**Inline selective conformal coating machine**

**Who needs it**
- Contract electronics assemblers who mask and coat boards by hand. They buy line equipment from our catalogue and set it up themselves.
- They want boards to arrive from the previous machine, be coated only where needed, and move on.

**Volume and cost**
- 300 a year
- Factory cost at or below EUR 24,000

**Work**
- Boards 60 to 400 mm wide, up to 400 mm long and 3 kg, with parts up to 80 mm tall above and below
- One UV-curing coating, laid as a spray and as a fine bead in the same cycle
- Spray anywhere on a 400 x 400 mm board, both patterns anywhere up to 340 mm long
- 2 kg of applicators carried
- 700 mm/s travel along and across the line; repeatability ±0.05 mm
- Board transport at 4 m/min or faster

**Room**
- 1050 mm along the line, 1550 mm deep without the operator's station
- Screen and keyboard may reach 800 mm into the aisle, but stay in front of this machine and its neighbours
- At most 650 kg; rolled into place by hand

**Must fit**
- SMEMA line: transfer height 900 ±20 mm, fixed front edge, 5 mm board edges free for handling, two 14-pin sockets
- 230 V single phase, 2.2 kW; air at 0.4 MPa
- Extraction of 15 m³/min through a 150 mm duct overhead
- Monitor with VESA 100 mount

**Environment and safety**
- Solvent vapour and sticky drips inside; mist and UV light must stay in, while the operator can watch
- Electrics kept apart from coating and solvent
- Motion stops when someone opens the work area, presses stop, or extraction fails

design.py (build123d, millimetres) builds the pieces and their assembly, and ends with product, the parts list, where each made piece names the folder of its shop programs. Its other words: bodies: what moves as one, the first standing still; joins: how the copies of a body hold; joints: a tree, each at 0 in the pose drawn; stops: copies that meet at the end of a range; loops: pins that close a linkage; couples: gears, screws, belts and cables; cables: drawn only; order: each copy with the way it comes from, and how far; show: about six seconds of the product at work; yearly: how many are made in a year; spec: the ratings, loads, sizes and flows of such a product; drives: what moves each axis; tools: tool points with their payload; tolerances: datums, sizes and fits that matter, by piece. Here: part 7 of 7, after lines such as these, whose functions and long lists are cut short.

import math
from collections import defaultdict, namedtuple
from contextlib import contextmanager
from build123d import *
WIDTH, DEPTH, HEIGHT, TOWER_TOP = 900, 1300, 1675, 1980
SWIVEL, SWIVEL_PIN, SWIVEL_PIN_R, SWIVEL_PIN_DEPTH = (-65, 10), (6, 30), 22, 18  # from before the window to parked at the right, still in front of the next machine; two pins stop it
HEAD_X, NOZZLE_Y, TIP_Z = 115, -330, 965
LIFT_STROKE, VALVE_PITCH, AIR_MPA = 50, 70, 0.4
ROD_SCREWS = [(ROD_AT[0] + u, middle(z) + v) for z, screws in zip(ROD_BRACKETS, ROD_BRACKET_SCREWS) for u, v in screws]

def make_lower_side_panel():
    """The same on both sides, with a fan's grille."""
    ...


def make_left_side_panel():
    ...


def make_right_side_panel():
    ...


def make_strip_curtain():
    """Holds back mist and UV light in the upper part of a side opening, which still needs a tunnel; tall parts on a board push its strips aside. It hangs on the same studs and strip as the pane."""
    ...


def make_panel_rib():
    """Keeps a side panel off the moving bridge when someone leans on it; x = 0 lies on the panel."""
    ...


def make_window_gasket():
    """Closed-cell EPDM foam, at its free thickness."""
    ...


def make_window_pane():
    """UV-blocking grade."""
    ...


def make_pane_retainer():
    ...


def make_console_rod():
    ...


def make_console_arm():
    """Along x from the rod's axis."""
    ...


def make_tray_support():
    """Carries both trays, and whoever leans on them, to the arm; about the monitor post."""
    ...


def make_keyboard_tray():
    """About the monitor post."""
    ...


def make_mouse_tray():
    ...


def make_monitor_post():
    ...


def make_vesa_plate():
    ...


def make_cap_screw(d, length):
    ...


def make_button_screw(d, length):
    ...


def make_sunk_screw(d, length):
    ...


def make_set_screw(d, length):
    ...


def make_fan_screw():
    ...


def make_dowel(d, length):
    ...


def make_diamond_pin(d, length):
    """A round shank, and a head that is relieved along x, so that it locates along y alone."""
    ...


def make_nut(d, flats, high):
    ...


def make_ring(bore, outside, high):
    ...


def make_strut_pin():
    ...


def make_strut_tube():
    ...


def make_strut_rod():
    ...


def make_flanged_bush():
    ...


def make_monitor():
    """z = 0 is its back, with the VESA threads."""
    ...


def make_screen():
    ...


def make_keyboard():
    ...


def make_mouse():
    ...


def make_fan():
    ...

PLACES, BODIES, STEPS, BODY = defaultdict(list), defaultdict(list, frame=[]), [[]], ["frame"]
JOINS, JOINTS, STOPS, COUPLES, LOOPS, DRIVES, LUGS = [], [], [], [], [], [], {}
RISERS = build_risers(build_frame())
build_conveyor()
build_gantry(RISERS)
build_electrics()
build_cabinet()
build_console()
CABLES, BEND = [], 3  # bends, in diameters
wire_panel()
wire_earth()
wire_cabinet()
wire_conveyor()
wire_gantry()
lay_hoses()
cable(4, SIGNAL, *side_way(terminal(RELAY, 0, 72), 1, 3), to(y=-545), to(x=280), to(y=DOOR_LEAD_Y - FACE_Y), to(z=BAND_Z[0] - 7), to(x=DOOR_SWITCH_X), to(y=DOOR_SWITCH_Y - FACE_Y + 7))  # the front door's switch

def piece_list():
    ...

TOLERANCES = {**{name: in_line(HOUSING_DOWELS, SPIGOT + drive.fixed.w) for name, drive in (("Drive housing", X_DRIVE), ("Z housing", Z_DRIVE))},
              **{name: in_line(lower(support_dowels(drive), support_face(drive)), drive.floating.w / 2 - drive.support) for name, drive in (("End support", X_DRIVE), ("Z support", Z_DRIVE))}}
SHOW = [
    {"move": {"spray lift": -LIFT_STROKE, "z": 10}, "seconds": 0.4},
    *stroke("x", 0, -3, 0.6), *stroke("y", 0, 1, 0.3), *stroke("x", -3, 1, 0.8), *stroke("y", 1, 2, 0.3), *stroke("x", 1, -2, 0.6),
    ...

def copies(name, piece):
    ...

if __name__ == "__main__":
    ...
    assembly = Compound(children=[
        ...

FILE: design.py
        *copies("Window gasket", make_window_gasket()),  # Window gasket
        *copies("Window pane", make_window_pane()),  # Window pane
        *copies("Pane retainer", make_pane_retainer()),  # Pane retainer
        *copies("Pane nut", make_nut(4, 7, 5)),  # Pane nut
        *copies("Strut tube", make_strut_tube()),  # Strut tube
        *copies("Strut rod", make_strut_rod()),  # Strut rod
        *copies("Strut pin", make_strut_pin()),  # Strut pin
        *copies("Lower side panel", make_lower_side_panel()),  # Lower side panel
        *copies("Fan", make_fan()),  # Fan
        *copies("Fan screw", make_fan_screw()),  # Fan screw
        *copies("Left side panel", make_left_side_panel()),  # Left side panel
        *copies("Panel rib", make_panel_rib()),  # Panel rib
        *copies("Strip curtain", make_strip_curtain()),  # Strip curtain
        *copies("Right side panel", make_right_side_panel()),  # Right side panel
        *copies("Console arm", make_console_arm()),  # Console arm
        *copies("Flanged bush", make_flanged_bush()),  # Flanged bush
        *copies("Swivel pin", make_dowel(*SWIVEL_PIN)),  # Swivel pin
        *copies("Wave washer", make_ring(21, 37, 0.5)),  # Wave washer
        *copies("Console rod", make_console_rod()),  # Console rod
        *copies("Tray support", make_tray_support()),  # Tray support
        *copies("Keyboard tray", make_keyboard_tray()),  # Keyboard tray
        *copies("Mouse tray", make_mouse_tray()),  # Mouse tray
        *copies("Monitor post", make_monitor_post()),  # Monitor post
        *copies("Monitor", make_monitor()),  # Monitor
        *copies("Screen", make_screen()),  # Screen
        *copies("VESA plate", make_vesa_plate()),  # VESA plate
        *copies("Keyboard", make_keyboard()),  # Keyboard
        *copies("Mouse", make_mouse()),  # Mouse
        *copies("Button screw M3x6", make_button_screw(3, 6)),  # Button screw M3x6
        *copies("Button screw M3x10", make_button_screw(3, 10)),  # Button screw M3x10
        *copies("Button screw M4x6", make_button_screw(4, 6)),  # Button screw M4x6
        *copies("Button screw M4x8", make_button_screw(4, 8)),  # Button screw M4x8
        *copies("Button screw M4x10", make_button_screw(4, 10)),  # Button screw M4x10
        *copies("Button screw M5x8", make_button_screw(5, 8)),  # Button screw M5x8
        *copies("Button screw M5x10", make_button_screw(5, 10)),  # Button screw M5x10
        *copies("Button screw M6x16", make_button_screw(6, 16)),  # Button screw M6x16
        *copies("Button screw M6x20", make_button_screw(6, 20)),  # Button screw M6x20
        *copies("Cap screw M3x8", make_cap_screw(3, 8)),  # Cap screw M3x8
        *copies("Cap screw M3x10", make_cap_screw(3, 10)),  # Cap screw M3x10
        *copies("Cap screw M3x12", make_cap_screw(3, 12)),  # Cap screw M3x12
        *copies("Cap screw M3x16", make_cap_screw(3, 16)),  # Cap screw M3x16
        *copies("Cap screw M4x12", make_cap_screw(4, 12)),  # Cap screw M4x12
        *copies("Cap screw M4x14", make_cap_screw(4, 14)),  # Cap screw M4x14
        *copies("Cap screw M4x16", make_cap_screw(4, 16)),  # Cap screw M4x16
        *copies("Cap screw M4x20", make_cap_screw(4, 20)),  # Cap screw M4x20
        *copies("Cap screw M4x25", make_cap_screw(4, 25)),  # Cap screw M4x25
        *copies("Cap screw M4x30", make_cap_screw(4, 30)),  # Cap screw M4x30
        *copies("Cap screw M5x14", make_cap_screw(5, 14)),  # Cap screw M5x14
        *copies("Cap screw M5x16", make_cap_screw(5, 16)),  # Cap screw M5x16
        *copies("Cap screw M5x20", make_cap_screw(5, 20)),  # Cap screw M5x20
        *copies("Cap screw M5x25", make_cap_screw(5, 25)),  # Cap screw M5x25
        *copies("Cap screw M6x16", make_cap_screw(6, 16)),  # Cap screw M6x16
        *copies("Cap screw M6x20", make_cap_screw(6, 20)),  # Cap screw M6x20
        *copies("Cap screw M6x30", make_cap_screw(6, 30)),  # Cap screw M6x30
        *copies("Cap screw M8x16", make_cap_screw(8, 16)),  # Cap screw M8x16
        *copies("Cap screw M8x25", make_cap_screw(8, 25)),  # Cap screw M8x25
        *copies("Cap screw M8x30", make_cap_screw(8, 30)),  # Cap screw M8x30
        *copies("Cap screw M8x50", make_cap_screw(8, 50)),  # Cap screw M8x50
        *copies("Cap screw M8x90", make_cap_screw(8, 90)),  # Cap screw M8x90
        *copies("Dowel 3x10", make_dowel(3, 10)),  # Dowel 3x10
        *copies("Dowel 4x16", make_dowel(4, 16)),  # Dowel 4x16
        *copies("Dowel 5x16", make_dowel(5, 16)),  # Dowel 5x16
        *copies("Dowel 5x24", make_dowel(5, 24)),  # Dowel 5x24
        *copies("Dowel 8x24", make_dowel(8, 24)),  # Dowel 8x24
        *copies("Diamond pin 4x16", make_diamond_pin(4, 16)),  # Diamond pin 4x16
        *copies("Diamond pin 5x16", make_diamond_pin(5, 16)),  # Diamond pin 5x16
        *copies("Diamond pin 5x24", make_diamond_pin(5, 24)),  # Diamond pin 5x24
        *copies("Set screw M4x6", make_set_screw(4, 6)),  # Set screw M4x6
        *copies("Set screw M5x5", make_set_screw(5, 5)),  # Set screw M5x5
        *copies("Set screw M6x6", make_set_screw(6, 6)),  # Set screw M6x6
        *copies("Sunk screw M4x20", make_sunk_screw(4, 20)),  # Sunk screw M4x20
        *copies("Sunk screw M5x10", make_sunk_screw(5, 10)),  # Sunk screw M5x10
        *copies("Sunk screw M5x14", make_sunk_screw(5, 14)),  # Sunk screw M5x14
        *copies("Sunk screw M10x25", make_sunk_screw(10, 25)),  # Sunk screw M10x25
    ])

product = {
    "name": "Inline selective conformal coating robot",
    "yearly": 300,
    "pieces": piece_list(),
    "bodies": dict(BODIES),
    "joins": JOINS,
    "tolerances": TOLERANCES,
    "joints": JOINTS,
    "stops": STOPS,
    "loops": LOOPS,
    "couples": COUPLES,
    "drives": DRIVES,
    "tools": [{"on": "Spray valve-1", "at": [HEAD_X + VALVE_PITCH / 2, NOZZLE_Y, TIP_Z], "payload_kg": 2}],
    # Rail 230 V, 16 A, in 8 mm cable of 3 x 1.5 mm2: cord, inlet terminals, main switch, C16 breaker, filter, mains terminals.
    # Rail 230 V for the controls, 6 A, in 7 mm cable of 3 x 0.75 mm2: mains terminals, C6 breaker; from it the 24 V supply, the PC and the monitor.
    # Rail 230 V switched, 16 A, in 8 mm cable: mains terminals, two poles of contactors 1 and 2 in series, the three servo drives.
    # Rail 24 V, 20 A, in 8 mm cable of 2 x 2.5 mm2: power supply, the distribution's steady bar. From its fuses (3 A), by 4 mm cables of 2 x 0.34 mm2:
    #   safety relay, controller, IO board, the control supply of each servo drive, and both fans.
    # Rail 24 V switched, 12 A of the poles' 18, in 8 mm cable: steady bar, the third poles of contactors 1 and 2 in series, the distribution's switched bar.
    #   From its fuses: both chain drivers and the width driver (6 A, 6 mm cable of 2 x 0.75 mm2), the Z brake and the common of both solenoid banks (1 A),
    #   which also goes to pin 1 of the IO board's output plug, for their freewheel diodes.
    # Earth: every 230 V cable has an earth core. From the inlet terminals a wire of its own goes to the panel, the frame, the bridge, the carriage and both ESD
    #   sockets; straps go from the frame to all four doors and to the control post, which carries the main switch.
    # X, Y and Z servos (2.8 A, 8.4 A peak): a servo drive each, by a 7 mm motor cable of 0.75 mm2 and a 6 mm encoder cable. X and Z go through the
    #   Y carrier, Z through the X carrier too. The Z brake (24 V, 0.3 A) hangs on its drive's brake output, by two more cores of the motor cable.
    # Chain gearmotors (brushless, 24 V, 3.6 A): a chain driver each, by a 7 mm cable with the Hall leads; both drivers take one speed command, so that the chains
    #   keep together within 2 mm from the entry to the stop. Width stepper (3 A): width driver, 6 mm cable. The controller commands all three.
    # X and Y limit sensors, and the home sensors of Z and of the width: controller inputs, 4 mm three-core cables.
    # PC, controller and servo drives share a field bus; RS-485 goes on to the IO board.
    # Stop button, the switches of the window door, the rear door and the lower front door, and the exhaust's flow switch: two channels each into the safety relay. Any of them makes
    #   the servo drives brake at once, in 30 ms; after 0.1 s the relay takes their torque off and drops both contactors, so that every drive is cut, both valves
    #   shut and the Z brake falls in. Encoders and field bus stay alive. The third button resets the relay, but only if both mirror contacts have closed.
    # IO board inputs: three board sensors, the air pressure switch, five buttons, the safety relay's state, and a lead from each SMEMA socket.
    # IO board outputs: the solenoids on the head (lifts, valves) and on the air plate (stop, clamp, atomising and tank air), the tower's three lamps and buzzer,
    #   white lamp, UV strip, and a relay contact for each SMEMA socket, by a second lead.
    # Air, 0.4 MPa: inlet, air unit, both solenoid banks. Coating: tank, both carriers, both valves, in light-proof PTFE hose; the solvent tank flushes it through a
    #   three-way cock, into the purge cup and on to the waste bottle. No hose enters the electrical bay.
    "cables": CABLES,
    "order": STEPS[0],
    "show": SHOW,
    "spec": {"grams": 530000, "size": [None, None, TOWER_TOP], "volts": 230, "watts": 2200, "mates": [["VESA plate-1", "VESA 100"]]},
}
